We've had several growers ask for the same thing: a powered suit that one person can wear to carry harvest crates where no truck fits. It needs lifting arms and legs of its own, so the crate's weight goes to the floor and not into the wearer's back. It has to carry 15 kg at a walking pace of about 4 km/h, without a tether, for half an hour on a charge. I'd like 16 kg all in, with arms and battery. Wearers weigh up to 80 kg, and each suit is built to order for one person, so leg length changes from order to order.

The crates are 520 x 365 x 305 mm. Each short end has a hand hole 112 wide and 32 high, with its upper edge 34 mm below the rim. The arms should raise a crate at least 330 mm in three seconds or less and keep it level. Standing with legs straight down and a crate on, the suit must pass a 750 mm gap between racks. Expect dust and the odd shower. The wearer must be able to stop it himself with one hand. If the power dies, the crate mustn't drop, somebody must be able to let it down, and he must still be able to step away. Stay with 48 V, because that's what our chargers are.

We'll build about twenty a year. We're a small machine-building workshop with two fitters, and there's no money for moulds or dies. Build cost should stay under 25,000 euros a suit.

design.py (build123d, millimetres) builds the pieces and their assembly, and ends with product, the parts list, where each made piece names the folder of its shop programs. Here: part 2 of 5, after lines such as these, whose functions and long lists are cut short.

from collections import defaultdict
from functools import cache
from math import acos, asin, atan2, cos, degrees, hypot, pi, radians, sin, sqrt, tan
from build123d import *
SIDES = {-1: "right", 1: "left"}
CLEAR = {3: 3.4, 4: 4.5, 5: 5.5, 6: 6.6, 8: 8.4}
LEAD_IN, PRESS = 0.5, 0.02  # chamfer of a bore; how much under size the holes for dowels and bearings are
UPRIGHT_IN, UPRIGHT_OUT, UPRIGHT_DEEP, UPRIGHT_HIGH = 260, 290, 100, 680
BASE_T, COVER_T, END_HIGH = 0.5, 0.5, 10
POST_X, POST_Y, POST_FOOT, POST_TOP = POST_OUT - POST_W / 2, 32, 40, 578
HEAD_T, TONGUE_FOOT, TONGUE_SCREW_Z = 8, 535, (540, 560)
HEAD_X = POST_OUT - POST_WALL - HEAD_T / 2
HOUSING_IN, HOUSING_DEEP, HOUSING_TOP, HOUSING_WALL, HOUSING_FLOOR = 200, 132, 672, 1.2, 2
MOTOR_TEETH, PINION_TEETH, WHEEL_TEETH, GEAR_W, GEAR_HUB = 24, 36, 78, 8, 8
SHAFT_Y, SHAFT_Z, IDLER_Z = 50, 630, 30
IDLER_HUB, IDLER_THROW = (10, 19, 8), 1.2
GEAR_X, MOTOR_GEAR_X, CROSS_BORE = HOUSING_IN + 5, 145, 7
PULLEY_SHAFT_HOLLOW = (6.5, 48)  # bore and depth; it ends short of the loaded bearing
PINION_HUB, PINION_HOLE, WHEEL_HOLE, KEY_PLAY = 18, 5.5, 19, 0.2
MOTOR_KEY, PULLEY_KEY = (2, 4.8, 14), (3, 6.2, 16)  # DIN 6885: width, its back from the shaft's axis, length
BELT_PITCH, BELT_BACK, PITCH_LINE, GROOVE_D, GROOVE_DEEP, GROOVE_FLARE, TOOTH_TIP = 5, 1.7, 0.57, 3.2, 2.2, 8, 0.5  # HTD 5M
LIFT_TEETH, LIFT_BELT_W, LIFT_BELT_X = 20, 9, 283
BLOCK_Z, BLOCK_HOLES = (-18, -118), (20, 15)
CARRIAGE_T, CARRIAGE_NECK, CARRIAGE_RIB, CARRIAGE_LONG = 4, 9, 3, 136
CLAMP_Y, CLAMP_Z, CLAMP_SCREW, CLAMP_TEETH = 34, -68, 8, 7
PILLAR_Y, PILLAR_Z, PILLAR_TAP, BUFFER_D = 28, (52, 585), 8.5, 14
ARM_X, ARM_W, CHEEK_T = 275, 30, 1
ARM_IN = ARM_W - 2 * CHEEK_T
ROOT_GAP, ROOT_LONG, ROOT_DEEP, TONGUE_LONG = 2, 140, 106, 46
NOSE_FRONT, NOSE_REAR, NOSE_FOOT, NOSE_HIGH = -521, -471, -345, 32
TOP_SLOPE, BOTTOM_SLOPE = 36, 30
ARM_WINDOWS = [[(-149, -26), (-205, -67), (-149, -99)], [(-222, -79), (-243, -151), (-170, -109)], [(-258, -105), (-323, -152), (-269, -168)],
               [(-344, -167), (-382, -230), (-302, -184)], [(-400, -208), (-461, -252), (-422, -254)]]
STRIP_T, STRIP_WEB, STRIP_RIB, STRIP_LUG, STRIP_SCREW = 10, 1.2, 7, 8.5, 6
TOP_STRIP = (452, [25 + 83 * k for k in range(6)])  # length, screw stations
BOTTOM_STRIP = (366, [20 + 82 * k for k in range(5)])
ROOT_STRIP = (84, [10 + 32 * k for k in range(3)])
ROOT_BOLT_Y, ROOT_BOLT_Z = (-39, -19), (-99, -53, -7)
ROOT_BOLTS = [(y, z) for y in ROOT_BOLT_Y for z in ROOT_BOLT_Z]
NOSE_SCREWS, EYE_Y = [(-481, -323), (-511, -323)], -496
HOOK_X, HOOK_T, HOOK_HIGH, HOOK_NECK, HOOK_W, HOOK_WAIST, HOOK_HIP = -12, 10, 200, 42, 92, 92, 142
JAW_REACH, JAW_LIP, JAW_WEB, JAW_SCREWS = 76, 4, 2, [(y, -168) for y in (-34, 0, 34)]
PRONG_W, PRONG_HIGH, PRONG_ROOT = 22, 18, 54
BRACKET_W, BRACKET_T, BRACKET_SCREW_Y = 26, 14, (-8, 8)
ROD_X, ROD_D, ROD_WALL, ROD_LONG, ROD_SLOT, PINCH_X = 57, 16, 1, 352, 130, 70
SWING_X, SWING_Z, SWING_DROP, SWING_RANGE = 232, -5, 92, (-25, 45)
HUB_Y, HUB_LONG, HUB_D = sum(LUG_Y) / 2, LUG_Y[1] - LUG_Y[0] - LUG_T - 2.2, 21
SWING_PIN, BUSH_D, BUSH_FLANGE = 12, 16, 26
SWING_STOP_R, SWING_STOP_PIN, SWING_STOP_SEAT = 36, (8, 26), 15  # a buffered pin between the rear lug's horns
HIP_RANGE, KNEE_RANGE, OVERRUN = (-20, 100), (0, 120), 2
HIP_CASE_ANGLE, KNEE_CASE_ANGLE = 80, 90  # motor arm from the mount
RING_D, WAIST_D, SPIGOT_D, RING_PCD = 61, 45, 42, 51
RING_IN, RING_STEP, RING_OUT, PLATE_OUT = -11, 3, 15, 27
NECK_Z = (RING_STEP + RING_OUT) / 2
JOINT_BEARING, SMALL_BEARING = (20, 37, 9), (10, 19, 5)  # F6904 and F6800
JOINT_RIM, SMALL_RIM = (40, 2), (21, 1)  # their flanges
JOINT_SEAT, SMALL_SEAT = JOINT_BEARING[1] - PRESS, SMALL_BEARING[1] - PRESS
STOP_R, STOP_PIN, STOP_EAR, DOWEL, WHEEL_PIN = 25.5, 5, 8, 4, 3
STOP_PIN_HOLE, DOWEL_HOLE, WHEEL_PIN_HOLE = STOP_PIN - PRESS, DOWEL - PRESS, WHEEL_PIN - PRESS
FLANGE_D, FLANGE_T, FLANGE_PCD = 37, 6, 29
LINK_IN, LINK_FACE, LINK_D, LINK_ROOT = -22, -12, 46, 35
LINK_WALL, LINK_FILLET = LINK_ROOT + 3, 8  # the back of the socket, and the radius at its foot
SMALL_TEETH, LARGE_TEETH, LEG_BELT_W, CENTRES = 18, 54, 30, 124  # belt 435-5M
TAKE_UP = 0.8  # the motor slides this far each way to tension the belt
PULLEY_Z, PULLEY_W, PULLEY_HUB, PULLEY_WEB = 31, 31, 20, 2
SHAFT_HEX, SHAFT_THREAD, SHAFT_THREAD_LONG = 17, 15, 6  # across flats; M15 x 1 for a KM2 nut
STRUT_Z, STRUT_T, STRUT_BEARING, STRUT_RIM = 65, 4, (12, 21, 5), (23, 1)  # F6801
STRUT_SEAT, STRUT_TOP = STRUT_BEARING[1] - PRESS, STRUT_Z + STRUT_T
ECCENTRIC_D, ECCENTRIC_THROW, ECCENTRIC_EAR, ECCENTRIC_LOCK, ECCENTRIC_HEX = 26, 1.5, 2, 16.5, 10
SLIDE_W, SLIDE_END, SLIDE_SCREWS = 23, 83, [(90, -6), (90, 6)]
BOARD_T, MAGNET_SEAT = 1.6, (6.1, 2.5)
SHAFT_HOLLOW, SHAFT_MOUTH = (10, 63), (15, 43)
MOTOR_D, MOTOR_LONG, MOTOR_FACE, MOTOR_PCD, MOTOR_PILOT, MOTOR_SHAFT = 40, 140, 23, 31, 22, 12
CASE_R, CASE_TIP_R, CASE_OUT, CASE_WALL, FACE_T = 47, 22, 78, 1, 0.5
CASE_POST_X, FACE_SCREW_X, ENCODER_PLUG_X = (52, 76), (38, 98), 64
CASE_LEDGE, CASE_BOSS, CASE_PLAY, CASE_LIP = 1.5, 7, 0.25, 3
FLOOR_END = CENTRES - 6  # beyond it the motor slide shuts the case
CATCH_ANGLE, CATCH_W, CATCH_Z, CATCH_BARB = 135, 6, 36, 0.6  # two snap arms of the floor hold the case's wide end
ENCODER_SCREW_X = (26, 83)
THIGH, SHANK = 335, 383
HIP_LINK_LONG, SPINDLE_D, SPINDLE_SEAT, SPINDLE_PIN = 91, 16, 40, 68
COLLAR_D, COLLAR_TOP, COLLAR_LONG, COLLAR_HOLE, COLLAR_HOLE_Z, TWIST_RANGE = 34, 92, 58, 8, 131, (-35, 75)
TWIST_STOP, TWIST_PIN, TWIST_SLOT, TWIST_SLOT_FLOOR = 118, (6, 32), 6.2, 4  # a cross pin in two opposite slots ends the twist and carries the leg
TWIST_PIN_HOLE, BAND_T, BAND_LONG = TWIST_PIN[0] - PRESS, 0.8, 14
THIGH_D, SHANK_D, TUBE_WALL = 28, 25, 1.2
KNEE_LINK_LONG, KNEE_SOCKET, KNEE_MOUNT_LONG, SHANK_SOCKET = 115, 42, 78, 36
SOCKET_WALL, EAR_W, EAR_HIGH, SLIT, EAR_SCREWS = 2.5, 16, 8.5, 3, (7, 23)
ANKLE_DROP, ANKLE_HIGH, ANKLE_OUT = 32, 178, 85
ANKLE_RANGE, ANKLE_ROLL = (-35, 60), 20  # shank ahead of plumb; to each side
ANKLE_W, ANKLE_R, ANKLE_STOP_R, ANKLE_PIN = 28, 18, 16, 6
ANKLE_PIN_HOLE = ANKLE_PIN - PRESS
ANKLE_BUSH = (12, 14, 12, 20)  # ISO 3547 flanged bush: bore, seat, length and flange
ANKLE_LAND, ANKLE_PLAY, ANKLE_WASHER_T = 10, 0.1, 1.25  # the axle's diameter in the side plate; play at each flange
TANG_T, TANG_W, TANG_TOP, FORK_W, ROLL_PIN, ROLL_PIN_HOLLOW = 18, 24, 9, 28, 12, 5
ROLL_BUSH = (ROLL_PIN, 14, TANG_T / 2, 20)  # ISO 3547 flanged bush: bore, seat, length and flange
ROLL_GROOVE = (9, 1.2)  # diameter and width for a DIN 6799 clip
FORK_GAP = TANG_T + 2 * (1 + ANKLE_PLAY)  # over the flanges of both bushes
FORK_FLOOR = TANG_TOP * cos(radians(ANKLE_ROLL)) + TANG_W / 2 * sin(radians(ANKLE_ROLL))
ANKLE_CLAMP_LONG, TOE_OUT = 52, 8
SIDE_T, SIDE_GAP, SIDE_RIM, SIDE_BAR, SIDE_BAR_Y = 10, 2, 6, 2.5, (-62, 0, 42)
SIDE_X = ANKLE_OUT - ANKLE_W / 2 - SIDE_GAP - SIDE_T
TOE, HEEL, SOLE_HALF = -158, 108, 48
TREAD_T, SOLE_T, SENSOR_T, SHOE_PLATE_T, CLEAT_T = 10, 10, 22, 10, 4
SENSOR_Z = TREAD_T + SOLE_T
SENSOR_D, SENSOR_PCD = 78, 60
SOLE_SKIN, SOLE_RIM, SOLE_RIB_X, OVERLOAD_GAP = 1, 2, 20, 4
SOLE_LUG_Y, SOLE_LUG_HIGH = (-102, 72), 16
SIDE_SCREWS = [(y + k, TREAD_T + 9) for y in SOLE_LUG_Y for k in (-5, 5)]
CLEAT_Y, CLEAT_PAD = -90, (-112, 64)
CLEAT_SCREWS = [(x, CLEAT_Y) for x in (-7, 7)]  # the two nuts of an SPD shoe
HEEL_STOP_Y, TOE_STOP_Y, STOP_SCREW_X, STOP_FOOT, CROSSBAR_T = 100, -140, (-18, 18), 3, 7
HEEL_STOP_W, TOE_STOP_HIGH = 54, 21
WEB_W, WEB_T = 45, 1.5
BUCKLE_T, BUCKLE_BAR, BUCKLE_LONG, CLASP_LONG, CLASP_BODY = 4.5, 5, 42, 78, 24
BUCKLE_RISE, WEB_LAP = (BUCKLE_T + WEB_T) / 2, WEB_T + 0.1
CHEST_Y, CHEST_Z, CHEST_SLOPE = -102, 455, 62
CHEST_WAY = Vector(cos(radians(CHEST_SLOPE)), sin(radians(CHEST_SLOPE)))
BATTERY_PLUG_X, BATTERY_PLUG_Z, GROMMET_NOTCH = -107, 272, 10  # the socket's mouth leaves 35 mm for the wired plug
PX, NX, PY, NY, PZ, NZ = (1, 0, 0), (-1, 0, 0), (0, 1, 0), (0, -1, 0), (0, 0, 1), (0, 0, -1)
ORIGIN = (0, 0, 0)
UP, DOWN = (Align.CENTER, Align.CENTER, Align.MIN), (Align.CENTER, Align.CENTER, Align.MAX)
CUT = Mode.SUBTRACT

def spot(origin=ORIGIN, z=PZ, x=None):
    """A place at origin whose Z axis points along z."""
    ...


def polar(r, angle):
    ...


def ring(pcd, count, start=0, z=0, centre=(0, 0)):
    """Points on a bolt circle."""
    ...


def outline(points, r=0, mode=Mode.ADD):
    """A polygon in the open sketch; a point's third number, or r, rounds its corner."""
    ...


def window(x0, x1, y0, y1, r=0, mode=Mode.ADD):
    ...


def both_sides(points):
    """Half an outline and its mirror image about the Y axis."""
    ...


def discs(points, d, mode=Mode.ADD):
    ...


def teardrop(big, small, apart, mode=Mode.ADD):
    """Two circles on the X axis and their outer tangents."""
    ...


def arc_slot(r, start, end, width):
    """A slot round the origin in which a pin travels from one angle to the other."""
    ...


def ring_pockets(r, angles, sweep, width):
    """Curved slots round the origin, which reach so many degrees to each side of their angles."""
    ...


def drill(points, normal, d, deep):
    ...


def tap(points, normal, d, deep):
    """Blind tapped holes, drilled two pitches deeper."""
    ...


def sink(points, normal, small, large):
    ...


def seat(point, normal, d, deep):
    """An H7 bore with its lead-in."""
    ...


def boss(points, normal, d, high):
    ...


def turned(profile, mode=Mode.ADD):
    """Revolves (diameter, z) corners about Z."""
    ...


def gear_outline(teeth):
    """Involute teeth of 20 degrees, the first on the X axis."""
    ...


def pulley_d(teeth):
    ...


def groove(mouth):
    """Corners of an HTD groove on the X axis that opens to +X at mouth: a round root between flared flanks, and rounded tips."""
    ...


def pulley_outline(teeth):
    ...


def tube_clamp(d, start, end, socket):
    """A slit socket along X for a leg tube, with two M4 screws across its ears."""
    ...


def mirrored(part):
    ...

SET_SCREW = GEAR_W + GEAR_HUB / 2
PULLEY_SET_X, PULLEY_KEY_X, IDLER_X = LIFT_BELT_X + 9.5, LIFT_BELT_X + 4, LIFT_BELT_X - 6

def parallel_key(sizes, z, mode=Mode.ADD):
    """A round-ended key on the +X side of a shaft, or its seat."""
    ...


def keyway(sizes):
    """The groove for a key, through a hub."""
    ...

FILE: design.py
@cache
def make_pulley_shaft():
    start, inner, outer, end = HOUSING_IN - 2, HOUSING_IN + 3, HEAD_X - HEAD_T / 2 - 1, LIFT_BELT_X + 13.5
    bore, deep = PULLEY_SHAFT_HOLLOW
    with BuildPart() as shaft:
        turned([(0, start + deep + bore / 2 * tan(radians(20))), (bore, start + deep), (bore, start),
                (9, start), (10, start + 0.5), (10, inner), (11.4, inner), (12, inner + 0.3), (12, outer), (10, outer), (10, end - 0.5), (9, end), (0, end)])
        parallel_key(PULLEY_KEY, PULLEY_KEY_X, CUT)
        drill([(6, 0, GEAR_X + SET_SCREW)], PX, WHEEL_PIN_HOLE, 12)
    return shaft.part


def spur_gear(teeth, bore, hub_d):
    with BuildSketch() as rim:
        gear_outline(teeth)
    extrude(rim.sketch, GEAR_W)
    boss([(0, 0, GEAR_W)], PZ, hub_d, GEAR_HUB)
    seat((0, 0, GEAR_W + GEAR_HUB), PZ, bore, GEAR_W + GEAR_HUB + 2)


@cache
def make_motor_gear():
    with BuildPart() as gear:
        turned([(12, GEAR_W), (18, GEAR_W), (16, GEAR_W + 1), (12, GEAR_W + 1)])  # eases the hub's root for the quench
        spur_gear(MOTOR_TEETH, 8, 16)
        keyway(MOTOR_KEY)
        drill([(0, 8, SET_SCREW)], PY, 4, 8)
    return gear.part


@cache
def make_pinion():
    with BuildPart() as gear:
        boss([ORIGIN], NZ, 12.6, 2)  # bears on the bearing's inner ring
        spur_gear(PINION_TEETH, 10, PINION_HUB)
        drill(ring(25, 6, 30, GEAR_W), PZ, PINION_HOLE, GEAR_W)
        drill([(PINION_HUB / 2, 0, SET_SCREW)], PX, WHEEL_PIN_HOLE, PINION_HUB)
    return gear.part


@cache
def make_gear_wheel():
    with BuildPart() as gear:
        spur_gear(WHEEL_TEETH, 12, 24)
        drill(ring(48, 6, 30, GEAR_W), PZ, WHEEL_HOLE, GEAR_W)
        drill([(12, 0, SET_SCREW)], PX, WHEEL_PIN_HOLE, 24)
    return gear.part


@cache
def make_idler_spacer():  # an eccentric: turned about its screw with a spanner, it tensions the lift belt
    long, d = IDLER_X - UPRIGHT_IN, IDLER_HUB[0] - 0.02
    end = long + IDLER_HUB[2] - 0.3
    with BuildPart() as spacer:
        turned([(0, 0), (16, 0), (16, 5), (12, 7), (12, long), (d, long), (d, end - 0.3), (d - 0.6, end), (0, end)])
        drill([(IDLER_THROW, 0, 0)], NZ, 5.2, end)
        with Locations(*[(s * 8, 0, 0) for s in SIDES]):
            Box(2, 16, 7, align=UP, mode=CUT)
    return spacer.part


PILLAR_LONG = UPRIGHT_OUT - COVER_T - UPRIGHT_IN


def pillar(long):
    """A round pillar with an M4 stud, an M3 hole and spanner flats."""
    turned([(0, -8), (3, -8), (4, -7.5), (4, -1.5), (3, -1.5), (3, 0), (8, 0), (8, long - 0.5), (7, long), (0, long)])
    tap([(0, 0, long)], PZ, 3, PILLAR_TAP)
    with Locations(*[(s * 4.5, 0, long) for s in SIDES]):
        Box(2, 8, 6, align=DOWN, mode=CUT)


@cache
def make_stop_pillar():
    with BuildPart() as stop:
        pillar(PILLAR_LONG)
    return stop.part


BLOCK_SCREWS = [(POST_Y + a * BLOCK_HOLES[0] / 2, z + b * BLOCK_HOLES[1] / 2) for z in BLOCK_Z for a in SIDES for b in SIDES]
CLAMP_SCREWS = [(s * CLAMP_SCREW, s * 9) for s in SIDES]


@cache
def make_carriage():  # a plate on the blocks, a thick neck through the upright's slot, and three ribs that span between the arm's cheeks
    (low, middle, high), (front, rear), neck = ROOT_BOLT_Z, ROOT_BOLT_Y, POST_Y - 14
    with BuildPart() as plate:
        with BuildSketch():
            window(neck - 6, 48, -CARRIAGE_LONG, 0, 3)
            window(24, 42, -52, -37, 5.5, CUT)
            window(24, 42, -99, -84, 5.5, CUT)
            discs(BLOCK_SCREWS, CLEAR[3], CUT)
            discs([(CLAMP_Y + a * CLAMP_SCREW, CLAMP_Z + b * 9) for a in SIDES for b in SIDES], 3, CUT)
        extrude(amount=CARRIAGE_T / 2, both=True)
        with BuildSketch():
            top = [(neck, 0), (-4, 0, 6), (rear + 3, high + 3, 6), (rear, high + 3), (rear, high - 3), (rear + 3, high - 3, 6), (neck - 9, high - 25, 6)]
            waist = [(neck - 9, middle + 3, 6), (rear, middle + 3), (rear, middle - 3), (neck - 9, middle - 3, 6)]
            foot = [(neck - 9, low + 14, 6), (rear + 3, low + 3, 6), (rear, low + 3), (rear, low - 3), (rear + 3, low - 3, 6), (-ROOT_GAP, -ROOT_DEEP, 6), (neck - 6, 12 - CARRIAGE_LONG, 6)]
            outline([*top, *waist, *foot, (neck - 6, 6 - CARRIAGE_LONG), (neck, 6 - CARRIAGE_LONG)])
        extrude(amount=CARRIAGE_NECK / 2, both=True)
        with BuildSketch():
            for z in ROOT_BOLT_Z:
                rib = [(front - 3, 3, 2), (front + 2, 3, 3), (front + 6, CARRIAGE_RIB / 2, 6), (rear - 6, CARRIAGE_RIB / 2, 6), (rear - 2, 3, 3), (rear + 3, 3, 6), (-ROOT_GAP, CARRIAGE_RIB / 2, 1)]
                outline([(y, z + half, r) for y, half, r in rib] + [(y, z - half, r) for y, half, r in reversed(rib)])
        extrude(amount=ARM_IN / 2, both=True)
        for s in SIDES:
            tap([(y, z, s * ARM_IN / 2) for y, z in ROOT_BOLTS], (0, 0, s), 3, 8)
    return plate.part


@cache
def make_belt_clamp():
    land, long = SHAFT_Y - pulley_d(LIFT_TEETH) / 2 - CLAMP_Y + 0.1, CLAMP_TEETH * BELT_PITCH
    with BuildPart() as clamp:
        with BuildSketch():
            RectangleRounded(25, long, 3)
        extrude(amount=11.5)
        with BuildSketch():  # a groove for every tooth that the clamp covers; the plain flank keeps the belt in them
            teeth = [(-x, y + BELT_PITCH * (k + 0.5) - long / 2, r) for k in range(CLAMP_TEETH) for x, y, r in groove(-land)]
            outline([(land - BELT_BACK - 0.2, -long), (land, -long), *teeth, (land, long), (land - BELT_BACK - 0.2, long)])
        extrude(amount=LIFT_BELT_W + 0.7, mode=CUT)
        screws = [(x, y, 11.5) for x, y in CLAMP_SCREWS]
        drill(screws, PZ, CLEAR[3], 11.5)
        drill(screws, PZ, 6.2, 3.5)
    return clamp.part


# ================================================================ arms and hooks

NOSE_TOP = -(-NOSE_FRONT - ROOT_LONG) * tan(radians(TOP_SLOPE))
NOSE_THROAT = -ROOT_DEEP - (-NOSE_REAR - ROOT_LONG) * tan(radians(BOTTOM_SLOPE))


def strip_place(y, z, slope, under):
    """A strip on the cheek's edge: X along the edge, Z into the arm."""
    along = Vector(polar(1, 180 + slope))
    return spot(Vector(y, z), Vector(PZ).cross(along) * (-1 if under else 1), along)


STRIPS = [("Top strip", TOP_STRIP, strip_place(-ROOT_LONG, 0, TOP_SLOPE, False) * Pos(4, 0, 0)),
          ("Bottom strip", BOTTOM_STRIP, strip_place(-ROOT_LONG, -ROOT_DEEP, BOTTOM_SLOPE, True) * Pos(2, 0, 0)),
          ("Root strip", ROOT_STRIP, strip_place(-TONGUE_LONG - 3, 0, 0, False)),
          ("Root strip", ROOT_STRIP, strip_place(-TONGUE_LONG - 3, -ROOT_DEEP, 0, True))]
CHEEK_SCREWS = [tuple((place * Pos(x, 0, STRIP_SCREW)).position)[:2] for _, (_, stations), place in STRIPS for x in stations]


@cache
def make_arm_cheek():
    with BuildPart() as cheek:
        with BuildSketch():
            outline([(-ROOT_GAP, 0), (-ROOT_LONG, 0, 6), (NOSE_FRONT, NOSE_TOP, 24), (NOSE_FRONT, NOSE_FOOT), (NOSE_REAR, NOSE_FOOT), (NOSE_REAR, NOSE_THROAT, 5),
                     (-ROOT_LONG, -ROOT_DEEP, 6), (-ROOT_GAP, -ROOT_DEEP)], 1.5)
            for corners in ARM_WINDOWS:
                outline(corners, 2.5, CUT)
            discs(CHEEK_SCREWS + ROOT_BOLTS, CLEAR[3], CUT)
            discs(NOSE_SCREWS, CLEAR[4], CUT)
        extrude(amount=CHEEK_T / 2, both=True)
    return cheek.part


def arm_strip(long, stations, slot):
    """A thin web with a tapped lug at each screw and a slot between the pairs of lugs."""
    with BuildPart() as strip:
        with BuildSketch():
            window(0, long, -ARM_IN / 2, ARM_IN / 2)
            with Locations(*[((a + b) / 2, 0) for a, b in zip(stations, stations[1:])]):
                SlotOverall(slot, 11, mode=CUT)
        extrude(amount=STRIP_WEB)
        with Locations(*[(x, s * (ARM_IN - STRIP_LUG) / 2, 0) for x in stations for s in SIDES]):
            Box(STRIP_RIB, STRIP_LUG, STRIP_T, align=UP)
        for s in SIDES:
            tap([(x, s * ARM_IN / 2, STRIP_SCREW) for x in stations], (0, s, 0), 3, 6)
    return strip.part


@cache
def make_top_strip():
    return arm_strip(*TOP_STRIP, 48)


@cache
def make_bottom_strip():
    return arm_strip(*BOTTOM_STRIP, 48)


@cache
def make_root_strip():
    return arm_strip(*ROOT_STRIP, 22)


@cache
def make_nose_block():
    with BuildPart() as block:
        with BuildSketch():
            outline([(NOSE_FRONT, NOSE_FOOT), (NOSE_REAR, NOSE_FOOT), (NOSE_REAR, NOSE_FOOT + 27), (NOSE_REAR - 15, NOSE_FOOT + 27), (NOSE_REAR - 15, NOSE_FOOT + 12, 5.5),
                     (NOSE_FRONT + 15, NOSE_FOOT + 12, 5.5), (NOSE_FRONT + 15, NOSE_FOOT + 27), (NOSE_FRONT, NOSE_FOOT + NOSE_HIGH)], 1.5)
        extrude(amount=ARM_IN / 2, both=True)
        drill([(EYE_Y, NOSE_FOOT, 0)], NY, 6, 12)
        drill([(EYE_Y + s * 16, NOSE_FOOT + 9, ARM_IN / 2) for s in SIDES], PZ, 12, ARM_IN)
        with BuildSketch():
            window(NOSE_FRONT, NOSE_REAR, NOSE_FOOT + 12, NOSE_FOOT + NOSE_HIGH)
        extrude(amount=ARM_IN / 2 - STRIP_LUG, both=True, mode=CUT)
        drill([(y, z, ARM_IN / 2) for y, z in NOSE_SCREWS], PZ, 4, ARM_IN)
    return block.part


HOOK_WINDOWS = [(s * 17 - 10, s * 17 + 10, -180, -154) for s in SIDES]


@cache
def make_hook_plate():
    with BuildPart() as plate:
        with BuildSketch():
            outline(both_sides([(HOOK_W / 2, -HOOK_HIGH, 3), (HOOK_W / 2, -HOOK_HIP, 6), (HOOK_NECK / 2, -HOOK_WAIST, 10), (HOOK_NECK / 2, 0, 2)]))
            window(-7, 7, -74, -34, 3.5, CUT)
            outline([(0, -86), (-25, -137), (25, -137)], 3.5, CUT)
            for sizes in HOOK_WINDOWS:
                window(*sizes, 3.5, CUT)
        extrude(amount=HOOK_T)
        with BuildSketch(Plane.XY.offset(HOOK_T)):
            outline(both_sides([(HOOK_W / 2 - 2, -HOOK_HIP - 3, 3.5), (HOOK_NECK / 2 - 3, -HOOK_WAIST - 1, 12), (HOOK_NECK / 2 - 3, -26, 3.5)]))
        extrude(amount=1.5 - HOOK_T, mode=CUT)
        with BuildSketch():  # pockets behind the jaw, above and below its screws
            for z0, z1 in ((2 - HOOK_HIGH, JAW_SCREWS[0][1] - 4), (JAW_SCREWS[0][1] + 4, -HOOK_HIP - 5)):
                window(3 - HOOK_W / 2, HOOK_W / 2 - 3, z0, z1, 3.5)
        extrude(amount=HOOK_T - 1.5, mode=CUT)
        drill([(y, z, HOOK_T) for y, z in JAW_SCREWS], PZ, 4, HOOK_T)
        tops = [(y, -BRACKET_T / 2, HOOK_T) for y in BRACKET_SCREW_Y]
        drill(tops, PZ, CLEAR[4], HOOK_T)
        sink(tops, PZ, CLEAR[4], 9)
    return plate.part


@cache
def make_hook_jaw():
    top, lip = -HOOK_HIP - 2, JAW_LIP - HOOK_HIGH
    with BuildPart() as jaw:
        with BuildSketch(Plane.XZ):
            outline([(0, -HOOK_HIGH), (JAW_REACH, -HOOK_HIGH, 3), (JAW_REACH, lip + PRONG_HIGH, 2), (JAW_REACH - 3, lip + PRONG_HIGH), (JAW_REACH - 3, lip), (36, lip), (36, lip + 22), (12, top), (0, top)])
        extrude(amount=HOOK_W / 2, both=True)
        with BuildSketch(Plane.XY.offset(lip)):  # leaves two gussets, which also steady the crate's rim
            window(JAW_WEB, 50, 2.5 - HOOK_W / 2, HOOK_W / 2 - 2.5, 5.5)
        extrude(amount=top - lip, mode=CUT)
        with BuildSketch(Plane.XY.offset(-HOOK_HIGH)):  # leaves two prongs, whose tips stand up inside the crate's wall
            window(PRONG_ROOT, 2 * JAW_REACH, PRONG_W - HOOK_W / 2, HOOK_W / 2 - PRONG_W, 6)
            for s in SIDES:
                window(8, 38, s * 3, s * 36, 6)
        extrude(amount=JAW_LIP + PRONG_HIGH, mode=CUT)
        drill([(0, y, z) for y, z in JAW_SCREWS], NX, CLEAR[4], JAW_WEB)
    return jaw.part


@cache
def make_rod_bracket():
    with BuildPart() as bracket:
        with BuildSketch():
            outline([(HOOK_X, -BRACKET_W / 2), (PINCH_X + 6, -BRACKET_W / 2, 1.5), (PINCH_X + 6, BRACKET_W / 2, 1.5), (HOOK_X, BRACKET_W / 2)])
            window(ROD_X, PINCH_X + 6, -SLIT / 2, SLIT / 2, mode=CUT)
        extrude(amount=-BRACKET_T)
        with BuildSketch(Plane.XY.offset(-BRACKET_T)):
            window(9, ROD_X - 11, -10.5, 10.5, 5.5)
        extrude(amount=BRACKET_T - 2, mode=CUT)
        seat((ROD_X, 0, 0), PZ, ROD_D, BRACKET_T)
        drill([ORIGIN], PZ, 6, BRACKET_T)
        drill([(PINCH_X, BRACKET_W / 2, -BRACKET_T / 2)], PY, CLEAR[4], BRACKET_W)
        tap([(HOOK_X, y, -BRACKET_T / 2) for y in BRACKET_SCREW_Y], NX, 4, 11.5)
    return bracket.part


@cache
def make_guide_rod():
    with BuildPart() as rod:
        with BuildSketch():
            Circle(ROD_D / 2)
            Circle(ROD_D / 2 - ROD_WALL, mode=CUT)
        extrude(amount=ROD_LONG)
        with BuildSketch(Plane.YZ):  # the switch's lead enters here
            with Locations((0, ROD_SLOT)):
                SlotOverall(30, 6, rotation=90)
        extrude(amount=ROD_D, mode=CUT)
    return rod.part


# ================================================================ hip and knee drives

STOP_EAR_ANGLE = 180 - (KNEE_RANGE[1] - KNEE_RANGE[0]) / 2 - OVERRUN - 2 * degrees(asin((STOP_PIN + STOP_EAR) / 4 / STOP_R))


def blend(sketch, d, r):
    """Rounds the inside corners where arms and ears leave the circle of diameter d."""
    fillet([v for v in sketch.vertices() if abs(hypot(v.X, v.Y) - d / 2) < 0.01], r)


def bearing_ring(neck, screw_angles):
    """The round housing of a drive: one bore for two flanged bearings, a spigot and tapped holes for the motor plate, and two stop ears."""
    with BuildSketch(Plane.XY.offset(RING_IN)) as waist:
        Circle(WAIST_D / 2)
        discs([polar(STOP_R, s * STOP_EAR_ANGLE) for s in SIDES], STOP_EAR)
        if neck:
            window(0, neck, -SHANK_D / 2 - SOCKET_WALL, SHANK_D / 2 + SOCKET_WALL)
        fillet([v for v in waist.vertices() if abs(hypot(v.X, v.Y) - WAIST_D / 2) < 0.01 and abs(v.Y) > 1], 2.7)
    extrude(waist.sketch, RING_STEP - RING_IN)
    boss([(0, 0, RING_OUT)], PZ, SPIGOT_D - 0.04, PLATE_OUT - RING_OUT - JOINT_RIM[1])
    drill([(0, 0, RING_IN)], NZ, JOINT_RIM[0] + 2, JOINT_RIM[1])
    seat((0, 0, RING_IN + JOINT_RIM[1]), NZ, JOINT_SEAT, PLATE_OUT - RING_IN)
    sink([(0, 0, PLATE_OUT - JOINT_RIM[1])], PZ, JOINT_SEAT, JOINT_SEAT + 2 * LEAD_IN)
    for angle in screw_angles:
        tap(ring(RING_PCD, 6, angle + 30, RING_OUT), PZ, 4, 8)


@cache
def make_hip_housing():
    half = HUB_LONG / 2
    with BuildPart() as housing:
        with BuildSketch(Plane.XY.offset(RING_STEP)) as flange:
            Circle(RING_D / 2)
            outline([(0, -20), (34, -20, 10), (47, -half, 8), (SWING_DROP, -half), (SWING_DROP, half), (47, half, 8), (34, 20, 10), (0, 20)])
            blend(flange, RING_D, 8)
            rail = half - SWING_STOP_SEAT
            outline([(33, -12), (44, -rail), (SWING_DROP - 12, -rail), (SWING_DROP - 12, rail), (44, rail), (33, 12)], 5.5, CUT)
        extrude(amount=RING_OUT - RING_STEP)
        with BuildSketch(Plane.XZ):  # hub of the side swing
            top, low = NECK_Z + HUB_D / 2, NECK_Z - HUB_D / 2
            outline([(SWING_DROP - 9, low), (SWING_DROP + HUB_D / 2, low, HUB_D / 2), (SWING_DROP + HUB_D / 2, top, HUB_D / 2), (SWING_DROP - 9, top)])
        extrude(amount=half, both=True)
        bearing_ring(0, (HIP_CASE_ANGLE, -HIP_CASE_ANGLE))
        for s in SIDES:
            seat((SWING_DROP, s * half, NECK_Z), (0, s, 0), SWING_PIN, half)
            drill([(SWING_DROP - SWING_STOP_R, s * half, NECK_Z)], (0, s, 0), SWING_STOP_PIN[0] - PRESS, SWING_STOP_SEAT)
        drill([(SWING_DROP, 0, low)], NZ, 4, HUB_D / 2)
        drill(ring(RING_PCD, 6, 30, RING_OUT), PZ, 7, RING_OUT - RING_STEP - 3.5)  # lightens the flange under the motor plate
    return housing.part


@cache
def make_knee_housing():
    neck = KNEE_MOUNT_LONG - SHANK_SOCKET - 4
    with BuildPart() as housing:
        with BuildSketch(Plane.XY.offset(RING_STEP)) as flange:
            Circle(RING_D / 2)
            window(0, neck, -SHANK_D / 2 - SOCKET_WALL, SHANK_D / 2 + SOCKET_WALL)
            blend(flange, RING_D, 8)
        extrude(amount=RING_OUT - RING_STEP)
        bearing_ring(neck, (KNEE_CASE_ANGLE,))
        tube_clamp(SHANK_D, neck, KNEE_MOUNT_LONG, SHANK_SOCKET)
        drill([(KNEE_MOUNT_LONG, 0, 0)], PX, 21, SHANK_SOCKET + 12)
        with BuildSketch(Plane.XY.offset(RING_OUT)):  # pockets under the motor plate
            ring_pockets(RING_PCD / 2 + 0.5, range(30, 360, 60), 11, 6)
        extrude(amount=RING_STEP + 2 - RING_OUT, mode=CUT)
    return housing.part


@cache
def make_motor_plate():
    end, thick = CENTRES - CASE_TIP_R - 2 * TAKE_UP, PLATE_OUT - RING_OUT
    with BuildPart() as plate:
        with BuildSketch(Plane.XY.offset(RING_OUT)) as shape:
            Circle(RING_D / 2)
            window(0, end, -15, 15, 2)
            blend(shape, RING_D, 15)
        extrude(amount=thick)
        with BuildSketch(Plane.XY.offset(RING_OUT)):  # pockets, and the encoder lead's way
            window(CASE_POST_X[0] + 4.5, CASE_POST_X[1] - 4.5, -13, 13, 5.5)
            window(28, CASE_POST_X[0] - 4.5, -13, 13, 5.5)
        extrude(amount=thick - 1.5, mode=CUT)
        drill([(ENCODER_PLUG_X, 0, PLATE_OUT)], PZ, 14.5, thick)
        with BuildSketch(Plane.XY.offset(MOTOR_FACE)):  # guide for the motor slide
            window(SLIDE_END - 2 * TAKE_UP, CENTRES, -SLIDE_W / 2, SLIDE_W / 2, 3.5)
        extrude(amount=thick, mode=CUT)
        seat((0, 0, RING_OUT), NZ, SPIGOT_D, thick)
        drill(ring(RING_PCD, 6, 30, PLATE_OUT), PZ, CLEAR[4], thick)
        drill(ring(RING_PCD, 6, 30, PLATE_OUT), PZ, 7.4, 6.5)
        drill([(x, 0, PLATE_OUT) for x in CASE_POST_X], PZ, 4, thick)
        drill([(x, y, PLATE_OUT) for x, y in SLIDE_SCREWS], PZ, 5, thick)
        with BuildSketch(Plane.XY.offset(PLATE_OUT)):  # pockets between the screws
            ring_pockets(RING_PCD / 2 + 0.5, range(0, 360, 60), 11, 6)
        extrude(amount=1.5 - thick, mode=CUT)
    return plate.part


@cache
def make_motor_slide():  # carries the gearmotor; it is clamped once the belt is tight
    with BuildPart() as slide:
        with BuildSketch(Plane.XY.offset(MOTOR_FACE)) as shape:
            Circle(CASE_TIP_R - 1.5)
            window(SLIDE_END - CENTRES, 0, 0.05 - SLIDE_W / 2, SLIDE_W / 2 - 0.05, 3.5)
            blend(shape, 2 * CASE_TIP_R - 3, 5.5)
            with Locations(*[(x - CENTRES, y) for x, y in SLIDE_SCREWS]):
                SlotCenterToCenter(2 * TAKE_UP, CLEAR[5], mode=CUT)
        extrude(amount=PLATE_OUT - MOTOR_FACE)
        seat((0, 0, MOTOR_FACE), NZ, MOTOR_PILOT, PLATE_OUT - MOTOR_FACE)
        drill(ring(MOTOR_PCD, 4, 45, PLATE_OUT), PZ, CLEAR[4], PLATE_OUT - MOTOR_FACE)
    return slide.part

@cache
def make_belt_strut():  # takes the belt's pull between the outer ends of both shafts
    bush = (CENTRES, ECCENTRIC_THROW)
    with BuildPart() as strut:
        with BuildSketch(Plane.XY.offset(STRUT_Z)) as shape:
            Circle(STRUT_BEARING[1] / 2 + 3)
            discs([bush], ECCENTRIC_D + 5)
            side = [(0, 4.5), (CASE_POST_X[0] - 6, 4.5, 8), (CASE_POST_X[0] + 4, 10, 8), (CENTRES, 10)]
            outline(side + [(x, -y, *r) for x, y, *r in reversed(side)])
            fillet([v for v in shape.vertices() if round(abs(v.Y), 2) in (4.5, 10) and not 20 < v.X < CENTRES - 20], 5.5)
            window(ENCODER_PLUG_X - 7.5, ENCODER_PLUG_X + 7.5, -6, 6, 5.5, CUT)
        extrude(amount=STRUT_T)
        seat((0, 0, STRUT_Z), NZ, STRUT_SEAT, STRUT_T)
        seat((*bush, STRUT_TOP), PZ, ECCENTRIC_D, STRUT_T)
        drill([(x, 0, STRUT_TOP) for x in CASE_POST_X], PZ, CLEAR[3], STRUT_T)
        drill([(x, 0, STRUT_TOP) for x in FACE_SCREW_X + ENCODER_SCREW_X] + [(CENTRES - ECCENTRIC_LOCK, ECCENTRIC_THROW, STRUT_TOP)], PZ, 3, STRUT_T)
        drill([(x, y, STRUT_TOP) for x, y in SLIDE_SCREWS], PZ, 5.2, STRUT_T)  # the key's way to the slide's screws
    return strut.part


@cache
def make_belt_eccentric():  # turned with a 10 mm socket while the case is off, it pushes the motor out; the belt's pull can't turn it back
    turn = degrees(asin(TAKE_UP / ECCENTRIC_THROW))
    with BuildPart() as bush:
        with BuildSketch():
            outline([(-ECCENTRIC_LOCK - 4, -13.5, 8), (14, -13.5, 12), (14, 13.5, 12), (-ECCENTRIC_LOCK - 4, 13.5, 8)])
            arc_slot(ECCENTRIC_LOCK, 180 - turn, 180 + turn, CLEAR[3])
        extrude(amount=ECCENTRIC_EAR)
        with BuildSketch(Plane.XY.offset(ECCENTRIC_EAR)):
            RegularPolygon(ECCENTRIC_HEX / 2, 6, major_radius=False)
        extrude(amount=4)
        boss([ORIGIN], NZ, ECCENTRIC_D - 0.04, STRUT_T)
        seat((0, -ECCENTRIC_THROW, -STRUT_T), NZ, STRUT_SEAT, STRUT_T + 0.8)
    return bush.part


@cache
def make_joint_shaft():
    d, back, thread, journal = JOINT_BEARING[0], LINK_FACE - FLANGE_T, PULLEY_Z + PULLEY_HUB, STRUT_BEARING[0]
    (bore, deep), (mouth, step), (magnet, sunk) = SHAFT_HOLLOW, SHAFT_MOUTH, MAGNET_SEAT
    neck, last, shoulder = SHAFT_THREAD - 1.4, thread + SHAFT_THREAD_LONG, STRUT_TOP - STRUT_BEARING[2]
    with BuildPart() as shaft:
        turned([(0, back + deep + 0.3 * bore), (bore, back + deep), (bore, back + step + 0.3 * (mouth - bore)), (mouth, back + step), (mouth, back), (FLANGE_D - 1, back),
                (FLANGE_D - 0.04, back + 0.5), (FLANGE_D - 0.04, LINK_FACE), (24, LINK_FACE), (24, RING_IN), (d, RING_IN),
                (d, thread - 1.5), (neck, thread - 1.5), (neck, thread), (SHAFT_THREAD, thread), (SHAFT_THREAD, last), (neck, last + 0.7), (neck, shoulder),
                (journal, shoulder), (journal, STRUT_TOP - 0.5), (journal - 1, STRUT_TOP), (magnet, STRUT_TOP), (magnet, STRUT_TOP - sunk), (0, STRUT_TOP - sunk)])
        drill(ring(FLANGE_PCD, 6, 30, back), NZ, 4, FLANGE_T)
        with BuildSketch(Plane.XY.offset(PULLEY_Z - 1)):  # the pulley is pressed onto this hexagon: 56 MPa on its flats at peak torque
            Circle(d)
            RegularPolygon((SHAFT_HEX + PRESS) / 2, 6, major_radius=False, mode=CUT)
        extrude(amount=PULLEY_HUB, mode=CUT)
    return shaft.part


def spacer_ring(long):
    with BuildPart() as spacer:
        turned([(20.7, 0), (24, 0), (24, long), (20.7, long), (20.1, long - 0.3), (20.1, 0.3)])
    return spacer.part


@cache
def make_bearing_spacer():
    return spacer_ring(PLATE_OUT - RING_IN - 2 * JOINT_BEARING[2])


@cache
def make_pulley_spacer():
    return spacer_ring(PULLEY_Z - PLATE_OUT)


@cache
def make_joint_pulley():  # cut from toothed bar
    hub, rim, web = 26, 77.5, (PULLEY_W - PULLEY_WEB) / 2
    with BuildPart() as pulley:
        with BuildSketch():
            pulley_outline(LARGE_TEETH)
            RegularPolygon(SHAFT_HEX / 2, 6, major_radius=False, mode=CUT)
        extrude(amount=PULLEY_W)
        turned([(0, PULLEY_W), (0, PULLEY_HUB), (hub, PULLEY_HUB), (hub, web + PULLEY_WEB), (rim, web + PULLEY_WEB), (rim, PULLEY_W)], CUT)
        turned([(hub, 0), (rim, 0), (rim, web), (hub, web)], CUT)
        drill(ring(54, 6, 0, web), NZ, 19, PULLEY_WEB)
    return pulley.part


def case_outline(inset=0, mode=Mode.ADD):
    teardrop(CASE_R - inset, CASE_TIP_R - inset, CENTRES, mode)


@cache
def make_belt_case():  # a hood that goes on last; the red face is bonded to its ledge and bars
    under = CASE_OUT - FACE_T - CASE_LEDGE
    with BuildPart() as case:
        with BuildSketch(Plane.XY.offset(PLATE_OUT)):
            case_outline()
        extrude(amount=CASE_OUT - PLATE_OUT)
        chamfer(case.edges().group_by(Axis.Z)[-1], 0.6)
        with BuildSketch(Plane.XY.offset(PLATE_OUT)):  # step for the floor
            window(-CASE_R - 1, FLOOR_END + CASE_PLAY, -CASE_R - 1, CASE_R + 1)
        extrude(amount=CASE_WALL, mode=CUT)
        with BuildSketch(Plane.XY.offset(under)):
            case_outline(CASE_WALL)
        extrude(amount=PLATE_OUT - under, mode=CUT)
        with BuildSketch(Plane.XY.offset(CASE_OUT)):  # rebate for the face
            case_outline(1.6)
        extrude(amount=-FACE_T, mode=CUT)
        with BuildSketch(Plane.XY.offset(under)):
            case_outline(5.5)
            for x in FACE_SCREW_X:
                window(x - CASE_BOSS / 2 - 0.5, x + CASE_BOSS / 2 + 0.5, -CASE_R, CASE_R, mode=CUT)
        extrude(amount=CASE_LEDGE, mode=CUT)
        boss([(x, 0, under) for x in FACE_SCREW_X], NZ, CASE_BOSS, under - STRUT_TOP)  # they stand on the strut, clear of the encoder board
        drill([(x, 0, CASE_OUT) for x in FACE_SCREW_X], PZ, CLEAR[3], CASE_OUT - STRUT_TOP)
        with Locations(*[Rot(0, 0, s * CATCH_ANGLE) * Pos(CASE_R, 0, CATCH_Z) for s in SIDES]):
            Box(4 * CASE_WALL, CATCH_W + 1, 3, align=UP, mode=CUT)
    return case.part


@cache
def make_case_floor():
    inside, top = CASE_WALL + CASE_PLAY, PLATE_OUT + CASE_WALL
    arm, barb = CASE_R - inside - 0.1, CASE_R - CASE_WALL + CATCH_BARB
    with BuildPart() as floor:
        with BuildSketch(Plane.XY.offset(PLATE_OUT)):
            case_outline()
            Circle(SPIGOT_D / 2, mode=CUT)
            discs([(CENTRES, 0)], 41, CUT)
            window(FLOOR_END, CENTRES + CASE_R, -CASE_R, CASE_R, mode=CUT)
            window(SLIDE_END, CENTRES, -SLIDE_W / 2, SLIDE_W / 2, 3, CUT)
            discs([(x, 0) for x in CASE_POST_X], CLEAR[4], CUT)
            discs([(ENCODER_PLUG_X, 0)], GROMMET_NOTCH, CUT)  # passes the lead's plug, midway between the belt's runs
        extrude(amount=CASE_WALL)
        with BuildSketch(Plane.XY.offset(top)) as lip:  # lip that locates the case
            case_outline(inside)
            case_outline(inside + CASE_WALL, CUT)
            window(FLOOR_END, CENTRES + CASE_R, -CASE_R, CASE_R, mode=CUT)
            with Locations(*[Rot(0, 0, s * CATCH_ANGLE) * Pos(CASE_R, 0) for s in SIDES]):
                Rectangle(10, CATCH_W + 2, mode=CUT)
        extrude(amount=CASE_LIP)
        with BuildSketch(Plane.XY.offset(top)):  # it is higher beside the motor slide
            add(lip.sketch_local)
            window(ENCODER_PLUG_X, FLOOR_END, -CASE_R, CASE_R, mode=Mode.INTERSECT)
        extrude(amount=3 * CASE_LIP)
        for s in SIDES:
            with BuildSketch(Plane.XZ.rotated((0, 0, s * CATCH_ANGLE))):
                outline([(arm - CASE_WALL, top), (arm, top), (arm, CATCH_Z), (barb, CATCH_Z), (arm - 0.2, CATCH_Z + 2.5), (arm - CASE_WALL, CATCH_Z + 2.5)])
            extrude(amount=CATCH_W / 2, both=True)
    return floor.part


@cache
def make_case_face():
    with BuildPart() as face:
        with BuildSketch():
            case_outline(1.9)
            discs([(x, 0) for x in FACE_SCREW_X], CLEAR[3], CUT)
        extrude(amount=FACE_T)
    return face.part


@cache
def make_case_pillar():
    with BuildPart() as post:
        pillar(STRUT_Z - PLATE_OUT - CASE_WALL)
    return post.part


ENCODER_BOARD = (-9, ENCODER_SCREW_X[1] + 4, -9, 9)


@cache
def make_encoder_board():  # reads the magnet in the joint shaft at 4,096 counts a turn
    with BuildPart() as board:
        with BuildSketch():
            window(*ENCODER_BOARD)
            discs([(x, 0) for x in ENCODER_SCREW_X], 3.2, CUT)
            discs([(FACE_SCREW_X[0], 0)], CLEAR[8], CUT)  # passes a boss of the case
        extrude(amount=BOARD_T)
    return board.part


def stop_pin_angle(travel):
    """Where the stop pin stands in a link, from the link's own line."""
    return sum(travel) / 2


def link_disc(reach, travel):
    """The end of a thigh link, recessed for the joint shaft's flange, with a stop pin hole for either leg."""
    half = THIGH_D / 2 + SOCKET_WALL
    pins = [(*polar(STOP_R, s * stop_pin_angle(travel)), LINK_FACE) for s in SIDES]
    with BuildSketch(Plane.XY.offset(LINK_IN)) as disc:
        x, y, _ = pins[1]
        side = [(-LINK_D / 2, LINK_D / 2 - 2, LINK_D / 2 - 1), (x + 6, y + 7, 8), (LINK_ROOT - 1, half, 8), (reach, half)]
        outline(side + [(p[0], -p[1], *p[2:]) for p in reversed(side)])
    extrude(disc.sketch, LINK_FACE - LINK_IN)
    with BuildSketch(Plane.XZ) as root:
        window(LINK_WALL - LINK_FILLET, LINK_WALL, LINK_FACE, LINK_FACE + LINK_FILLET)
        with Locations((LINK_WALL - LINK_FILLET, LINK_FACE + LINK_FILLET)):
            Circle(LINK_FILLET, mode=CUT)
    extrude(root.sketch, half, both=True)
    with BuildSketch(Plane.XY.offset(LINK_IN)) as pocket:
        window(21, reach - 3, -11.5, 11.5, 6.5)
    extrude(pocket.sketch, 7.5, mode=CUT)
    seat((0, 0, LINK_FACE), PZ, FLANGE_D, FLANGE_T)
    drill([(0, 0, LINK_FACE)], PZ, 18, LINK_FACE - LINK_IN)
    drill(ring(FLANGE_PCD, 6, 30, LINK_FACE), PZ, CLEAR[4], LINK_FACE - LINK_IN)
    drill(pins, PZ, STOP_PIN_HOLE, LINK_FACE - LINK_IN)


@cache
def make_hip_link():
    half, shoulder = THIGH_D / 2 + SOCKET_WALL, HIP_LINK_LONG - SPINDLE_SEAT
    with BuildPart() as link:
        link_disc(shoulder, HIP_RANGE)
        with BuildSketch(Plane.YZ.offset(LINK_WALL)):
            outline(both_sides([(half, LINK_FACE), (half, half, half - 2)]))
        extrude(amount=shoulder - LINK_WALL)
        boss([(shoulder, 0, 0)], PX, THIGH_D, SPINDLE_SEAT)
        seat((HIP_LINK_LONG, 0, 0), PX, SPINDLE_D, HIP_LINK_LONG - LINK_ROOT)
        drill([(SPINDLE_PIN, 0, half)], PZ, DOWEL_HOLE, 2 * half)
    return link.part


@cache
def make_knee_link():
    with BuildPart() as link:
        link_disc(54, KNEE_RANGE)
        tube_clamp(THIGH_D, LINK_WALL, KNEE_LINK_LONG, KNEE_SOCKET)
        drill([(KNEE_LINK_LONG, 0, 0)], PX, 26, KNEE_LINK_LONG - LINK_ROOT - 7)
    return link.part


# ================================================================ thigh, shank, ankle

THIGH_TUBE_END = THIGH - KNEE_LINK_LONG + KNEE_SOCKET
SHANK_TUBE = (KNEE_MOUNT_LONG - SHANK_SOCKET, SHANK - ANKLE_CLAMP_LONG + SHANK_SOCKET)


@cache
def make_twist_spindle():
    top, end, tight, free = HIP_LINK_LONG - SPINDLE_SEAT, COLLAR_TOP + COLLAR_LONG, SPINDLE_D + 0.03, SPINDLE_D - 0.05
    with BuildPart() as spindle:
        turned([(8, top), (tight - 0.6, top), (tight, top + 1), (tight, HIP_LINK_LONG - 1), (free, HIP_LINK_LONG), (free, end - 1), (free - 0.6, end), (8, end)])
        drill([(SPINDLE_D, 0, SPINDLE_PIN)], PX, DOWEL_HOLE, 2 * SPINDLE_D)
        drill([(SPINDLE_D, 0, TWIST_STOP)], PX, TWIST_PIN_HOLE, 2 * SPINDLE_D)
    return spindle.part


TWIST_HALF = (TWIST_RANGE[1] - TWIST_RANGE[0]) / 2


def twist_slot_ends(s):
    """The halves of both slots in which the cross pin lies at one end of the twist; it beds in their round ends, through the whole wall."""
    half, end = TWIST_SLOT / 2, s * TWIST_PIN[0] / 2
    near, far = end - s * half, -s * COLLAR_D
    slot = Face(Wire([Edge.make_three_point_arc((near, -half), (end, 0), (near, half)), *Wire.make_polygon([(near, half), (far, half), (far, -half), (near, -half)], close=False).edges()]))
    return [Rot(0, 0, s * TWIST_HALF + turn) * Pos(TWIST_SLOT_FLOOR, 0, TWIST_STOP) * Solid.extrude(Plane.YZ * slot, (COLLAR_D, 0, 0)) for turn in (0, 180)]


@cache
def make_twist_band():  # covers the slots and shuts the cross pin in
    bore, d = COLLAR_D + 0.06, COLLAR_D + 2 * BAND_T
    with BuildPart() as band:
        turned([(bore + 0.6, 0), (d, 0), (d, BAND_LONG), (bore + 0.6, BAND_LONG), (bore, BAND_LONG - 0.3), (bore, 0.3)])
    return band.part


@cache
def thigh_blank():
    end, bore = COLLAR_TOP + COLLAR_LONG, SPINDLE_D + 2
    with BuildPart() as tube:
        turned([(bore + 1, COLLAR_TOP), (COLLAR_D - 4, COLLAR_TOP), (COLLAR_D, COLLAR_TOP + 3), (COLLAR_D, COLLAR_TOP + 14), (COLLAR_D - 2, COLLAR_TOP + 14), (COLLAR_D - 2, COLLAR_TOP + 16),
                (COLLAR_D, COLLAR_TOP + 16), (COLLAR_D, end - 2), (THIGH_D, end + 1), (THIGH_D, THIGH_TUBE_END - 0.5), (THIGH_D - 1, THIGH_TUBE_END), (THIGH_D - 2 * TUBE_WALL, THIGH_TUBE_END),
                (THIGH_D - 2 * TUBE_WALL, end + 2), (bore, end + 2), (bore, COLLAR_TOP + 0.5)])
    return tube.part


@cache
def make_thigh_tube():
    with BuildPart() as tube:
        add(thigh_blank())
        add([cut for s in SIDES for cut in twist_slot_ends(s)], mode=CUT)
        for x, y, z in ring(COLLAR_D, 6, 30, COLLAR_HOLE_Z):
            drill([(x, y, z)], (x, y, 0), COLLAR_HOLE, (COLLAR_D - SPINDLE_D) / 2 + 0.5)
    return tube.part


@cache
def make_shank_tube():
    with BuildPart() as tube:
        with BuildSketch(Plane.XY.offset(SHANK_TUBE[0])):
            Circle(SHANK_D / 2)
            Circle(SHANK_D / 2 - TUBE_WALL, mode=CUT)
        extrude(amount=SHANK_TUBE[1] - SHANK_TUBE[0])
    return tube.part


@cache
def make_ankle_clamp():
    with BuildPart() as clamp:
        tube_clamp(SHANK_D, FORK_FLOOR, ANKLE_CLAMP_LONG, SHANK_SOCKET)
        for s in SIDES:
            with BuildSketch(Plane.XY.offset(s * FORK_W / 2)):
                outline([(FORK_FLOOR, -15), (FORK_FLOOR, 15), (-10, 6, 8), (-10, -6, 8)])
            extrude(amount=-s * (FORK_W - FORK_GAP) / 2)
        drill([(0, 0, FORK_W / 2)], PZ, ROLL_PIN, FORK_W)
    return clamp.part


@cache
def make_ankle_block():
    with BuildPart() as block:
        with BuildSketch():
            outline(both_sides([(ANKLE_R, -ANKLE_STOP_R - ANKLE_PIN, 14), (ANKLE_R, ANKLE_R, 1)]))
        extrude(amount=ANKLE_W / 2, both=True)
        with BuildSketch():
            window(-TANG_T / 2, TANG_T / 2, ANKLE_R, ANKLE_DROP + TANG_TOP)
        extrude(amount=TANG_W / 2, both=True)
        for s in SIDES:
            drill([(0, 0, s * ANKLE_W / 2)], (0, 0, s), ANKLE_BUSH[3] + 1, 1)
            seat((0, 0, s * (ANKLE_W / 2 - 1)), (0, 0, s), ANKLE_BUSH[1], ANKLE_W / 2)
            seat((s * TANG_T / 2, ANKLE_DROP, 0), (s, 0, 0), ROLL_BUSH[1], TANG_T)
        drill([(s * 10.5, k * 11.5, -ANKLE_W / 2) for s in SIDES for k in SIDES], NZ, 8, ANKLE_W - 4)  # lightened from the side plate's side
        drill([(0, -ANKLE_STOP_R, ANKLE_W / 2)], PZ, ANKLE_PIN_HOLE, ANKLE_W)
    return block.part


@cache
def make_roll_pin():
    d, z, bore, (groove, wide) = ROLL_PIN - 0.03, -FORK_W - 0.1, ROLL_PIN_HOLLOW, ROLL_GROOVE
    with BuildPart() as pin:
        turned([(bore, z - 3), (d - 1, z - 3), (d, z - 2.5), (d, z - wide), (groove, z - wide), (groove, z), (d, z), (d, 0), (15, 0), (15, 1.5), (14, 2), (bore, 2)])
    return pin.part


@cache
def make_ankle_axle():  # its collar and its land in the side plate take the leg's overhang
    d, journal, end = ANKLE_LAND, ANKLE_BUSH[0] - 0.03, ANKLE_W / 2 + ANKLE_PLAY
    collar = -ANKLE_W / 2 - SIDE_GAP
    nut = collar - SIDE_T
    with BuildPart() as axle:
        turned([(0, nut - 12), (6.2, nut - 12), (8, nut - 11.1), (8, nut - 1.5), (6.2, nut - 1.5), (6.2, nut + 0.5), (d - 0.6, nut + 0.5), (d - 0.02, nut + 0.8), (d - 0.02, collar), (18, collar),
                (18, -end), (journal, -end), (journal, end - 1), (journal - 1, end), (0, end)])
        tap([(0, 0, end)], PZ, 4, 9)
    return axle.part


# ================================================================ feet

SOLE = [(35, TOE, 8), (SOLE_HALF, TOE + 26, 12), (SOLE_HALF, HEEL - 16, 10), (32, HEEL, 10)]


@cache
def make_side_plate():
    slack, foot = degrees(0.2 / ANKLE_STOP_R), TREAD_T + 3
    front, rear = SOLE_LUG_Y[0] - 10, SOLE_LUG_Y[1] + 10
    lug_top = TREAD_T + SOLE_LUG_HIGH
    with BuildPart() as plate:
        with BuildSketch():
            outline([(front, foot, 3), (rear, foot, 3), (rear, 66, 15), (20, 146, 20), (20, ANKLE_HIGH + 11, 18), (-20, ANKLE_HIGH + 11, 18), (-20, 146, 20), (front, 66, 15)])
            a, b, c = ([y + s * SIDE_BAR / 2 for s in SIDES] for y in SIDE_BAR_Y)
            sill, near, far = foot + SIDE_BAR, front + SIDE_RIM, rear - SIDE_RIM
            outline([(near, lug_top), (front + 18, lug_top), (front + 22, sill), (a[0], sill), (a[0], 100), (near, 63, 10)], 3.5, CUT)
            outline([(a[1], sill), (b[0], sill), (b[0], 154), (a[1], 102)], 3.5, CUT)
            outline([(b[1], sill), (c[0], sill), (c[0], 109), (b[1], 160)], 3.5, CUT)
            outline([(c[1], sill), (rear - 22, sill), (rear - 18, lug_top), (far, lug_top), (far, 64, 10), (c[1], 106)], 3.5, CUT)
            with Locations((0, ANKLE_HIGH)):
                arc_slot(ANKLE_STOP_R, ANKLE_RANGE[0] + slack - 90, ANKLE_RANGE[1] - slack - 90, ANKLE_PIN + 0.4)  # ends the ankle's pitch
            discs(SIDE_SCREWS, CLEAR[4], CUT)
        extrude(amount=SIDE_T / 2, both=True)
        drill([(0, ANKLE_HIGH, SIDE_T / 2)], PZ, ANKLE_LAND, SIDE_T)
    return plate.part


def sole_rib(y):
    """Half the width of each main rib: it grows with the bending moment, from toe and heel to the sensor."""
    return max(1, (y - TOE - 20) / 13 if y < 0 else (HEEL - 10 - y) / 13)


@cache
def make_left_sole_plate():
    (front, rear), edge = SOLE_LUG_Y, SOLE_HALF - SOLE_RIM
    inner, outer = (lambda y, k=k: (SOLE_RIB_X + k * sole_rib(y), y) for k in SIDES)
    with BuildPart() as plate:
        with BuildSketch(Plane.XY.offset(TREAD_T)):
            lugs = [p for y in SOLE_LUG_Y for p in ((SOLE_HALF, y - 10, 5.5), (SIDE_X, y - 10), (SIDE_X, y + 10), (SOLE_HALF, y + 10, 5.5))]
            outline(SOLE[:2] + lugs + both_sides(SOLE)[2:])
        extrude(amount=SOLE_T)
        with BuildSketch(Plane.XY.offset(TREAD_T)):
            for y in SOLE_LUG_Y:
                window(SOLE_HALF, SIDE_X, y - 10, y + 10)
        extrude(amount=SOLE_LUG_HIGH)
        with BuildSketch(Plane.XY.offset(SENSOR_Z)):  # the shoe plate lands on these before the sensor is overloaded
            window(-22, 22, TOE, TOE + 3)
            window(-22, 22, HEEL - 3, HEEL)
        extrude(amount=SENSOR_T - OVERLOAD_GAP)
        with BuildSketch(Plane.XY.offset(SENSOR_Z)):  # pockets between the ribs
            for y0, y1 in ((TOE + 3, front - 2), (front + 2, -SENSOR_D / 2), (SENSOR_D / 2 - 4, rear - 2), (rear + 2, HEEL - 3)):
                outline(both_sides([inner(y0), inner(y1)]), 5.5)
            window(-14, 14, -32, 30, 5.5)
            for corners in ([outer(TOE + 3), (34, TOE + 3), (edge, TOE + 27), (edge, front - 2), outer(front - 2)],
                            [outer(front + 2), (edge, front + 2), (edge, -2), (SOLE_RIB_X + 8, -2), outer(-16)],
                            [(SOLE_RIB_X + 7, 2), (edge, 2), (edge, rear - 2), outer(rear - 2), (SOLE_RIB_X + 7, 24)],
                            [outer(rear + 2), (edge, rear + 2), (edge, HEEL - 17), (32, HEEL - 3), outer(HEEL - 3)]):
                for s in SIDES:
                    outline([(s * x, y) for x, y in corners], 5.5)
        extrude(amount=SOLE_SKIN - SOLE_T, mode=CUT)
        screws = ring(SENSOR_PCD, 4, 45, TREAD_T)
        drill(screws, NZ, CLEAR[5], SOLE_T)
        sink(screws, NZ, CLEAR[5], 11.2)
        drill([(x, y, TREAD_T) for x, y in CLEAT_SCREWS], NZ, 10, SOLE_T)  # the shoe's screws pass here
        tap([(SIDE_X, y, z) for y, z in SIDE_SCREWS], PX, 4, 7.5)
    return plate.part


@cache
def make_right_sole_plate():
    return mirrored(make_left_sole_plate())


@cache
def make_tread():
    rows = (TOE + 18, SOLE_LUG_Y[0], -52, 0, 38, HEEL - 16)
    with BuildPart() as tread:
        with BuildSketch():
            outline(both_sides([(x - 2, y + (4 if y < 0 else -3), r) for x, y, r in SOLE]))
            for y0, y1 in zip(rows, rows[1:]):  # open cells between the sole's ribs
                window(2 - SOLE_RIB_X, SOLE_RIB_X - 2, y0 + 2, y1 - 2, 4, CUT)
                for s in SIDES:  # those under the arch open to the side
                    window(s * (SOLE_RIB_X + 2), s * (42 if y1 else 2 * SOLE_HALF), max(y0, TOE + 28) + 2, min(y1, HEEL - 18) - 2, 4, CUT)
        extrude(amount=TREAD_T)
    return tread.part


@cache
def make_shoe_plate():
    top = SHOE_PLATE_T
    rail = lambda y: (37 - (y - TOE_STOP_Y if y < 0 else HEEL_STOP_Y - y) / 8.5, y)  # the rails widen toward the sensor
    with BuildPart() as plate:
        with BuildSketch():
            outline(both_sides([(26, TOE, 6), (40, TOE + 14, 10), (40, HEEL - 18, 10), (28, HEEL, 6)]))
            for y0, y1 in ((TOE_STOP_Y + 4, CLEAT_Y - 5), (CLEAT_Y + 5, -29)):
                outline(both_sides([rail(y0), (*rail(y1), 10)]), 6, CUT)
            outline(both_sides([rail(28), (35, HEEL_STOP_Y - 4)]), 10, CUT)
            outline(both_sides([(14, -24), (14, -14, 3), (32, -14), (34, 15), (14, 15, 2), (14, 24)]), 5.5, CUT)
            window(-26, 26, TOE + 3, TOE_STOP_Y - 4, 5.4, CUT)
            discs(CLEAT_SCREWS, CLEAR[5], CUT)
            discs([(x, y) for x in STOP_SCREW_X for y in (TOE_STOP_Y, HEEL_STOP_Y)], 4, CUT)
        extrude(amount=top)
        with BuildSketch():
            window(-26, 26, TOE + 3, CLEAT_Y + 12, 5.4)
        extrude(amount=top - CROSSBAR_T, mode=CUT)
        screws = ring(SENSOR_PCD, 4, 45, top)
        drill(screws, PZ, CLEAR[5], top)
        sink(screws, PZ, CLEAR[5], 11.2)
    return plate.part


@cache
def make_cleat_block():
    with BuildPart() as block:
        with BuildSketch():
            window(-38, 38, *CLEAT_PAD, 8)
            for y0, y1 in ((CLEAT_PAD[0] + 4, CLEAT_Y - 8), (CLEAT_Y + 8, 22), (30, CLEAT_PAD[1] - 8)):
                window(-31, 31, y0, y1, 4, CUT)
            discs(CLEAT_SCREWS, CLEAR[5], CUT)
        extrude(amount=CLEAT_T)
    return block.part


@cache
def make_heel_stop():
    half = HEEL_STOP_W / 2
    with BuildPart() as stop:
        with BuildSketch(Plane.YZ):
            outline([(-14, 0), (20, 0, 6), (20, 58, 2), (10, 58, 3), (-14, 24, 6)])
        extrude(amount=half, both=True)
        with BuildSketch(Plane.XY.offset(STOP_FOOT)):  # leaves two cheeks, which hold the heel sideways
            window(2 - half, half - 2, -30, 18, 5.5)
        extrude(amount=60, mode=CUT)
        with BuildSketch(Plane.XZ):
            window(-17, 17, 14, 50, 5.5)
        extrude(amount=-30, mode=CUT)
        drill([(x, 0, STOP_FOOT) for x in STOP_SCREW_X], PZ, CLEAR[4], STOP_FOOT)
    return stop.part


@cache
def make_toe_stop():  # the shoe's toe rests on its slotted wall
    with BuildPart() as stop:
        with BuildSketch():
            outline(both_sides([(38, -13, 1), (38, -6, 3), (25, 6, 3)]))
        extrude(amount=STOP_FOOT)
        with BuildSketch(Plane.XY.offset(STOP_FOOT)):
            window(-38, 38, -13, -9, 1)
        extrude(amount=TOE_STOP_HIGH - STOP_FOOT)
        with BuildSketch(Plane.XZ):
            with Locations((0, 10.5)):
                SlotOverall(64, 8)
        extrude(amount=20, mode=CUT)
        drill([(x, 0, STOP_FOOT) for x in STOP_SCREW_X], PZ, CLEAR[4], STOP_FOOT)
    return stop.part


# ================================================================ harness

def round_buckle(corners, buckle, way, side):
    """Lays corners (along, up, radius) at a buckle, which lies to the left of the way (side 1) or to its right."""
    return [(*tuple(Vector(buckle) + Vector(way) * along + Vector(PZ).cross(Vector(way)) * side * up)[:2], *r) for along, up, *r in corners]


def eye(buckle, way, side):
    """A strap's fixed end, from its sewn tail round the buckle's end bar."""
    end, high = BUCKLE_LONG / 2, 2 * BUCKLE_RISE
    bar = end - BUCKLE_BAR - WEB_T / 2
    corners = [(end + 30, WEB_LAP), (end + 12, WEB_LAP, 6), (end + 2, high, 6), (bar, high, WEB_T), (bar, 0, WEB_T)]
    return round_buckle(corners, buckle, way, side)


def ladder(buckle, way, side, tail, long=BUCKLE_LONG):
    """A strap's free end, from its tail under the buckle's end bar, which pinches it, and round the inner bar."""
    bar, high = (long - BUCKLE_LONG - BUCKLE_BAR - WEB_T) / 2, 2 * BUCKLE_RISE
    corners = [(tail, WEB_LAP), (bar + 16, WEB_LAP, 3), (bar + 8, high, 3), (bar, high, WEB_T), (bar, 0, WEB_T)]
    return round_buckle(corners, buckle, way, side)


CHEST = Vector(CHEST_Y, CHEST_Z)
STRAP_TOP = POST_TOP - WEB_T / 2
on_chest = lambda along, *r: (*tuple(CHEST + CHEST_WAY * along)[:2], *r)
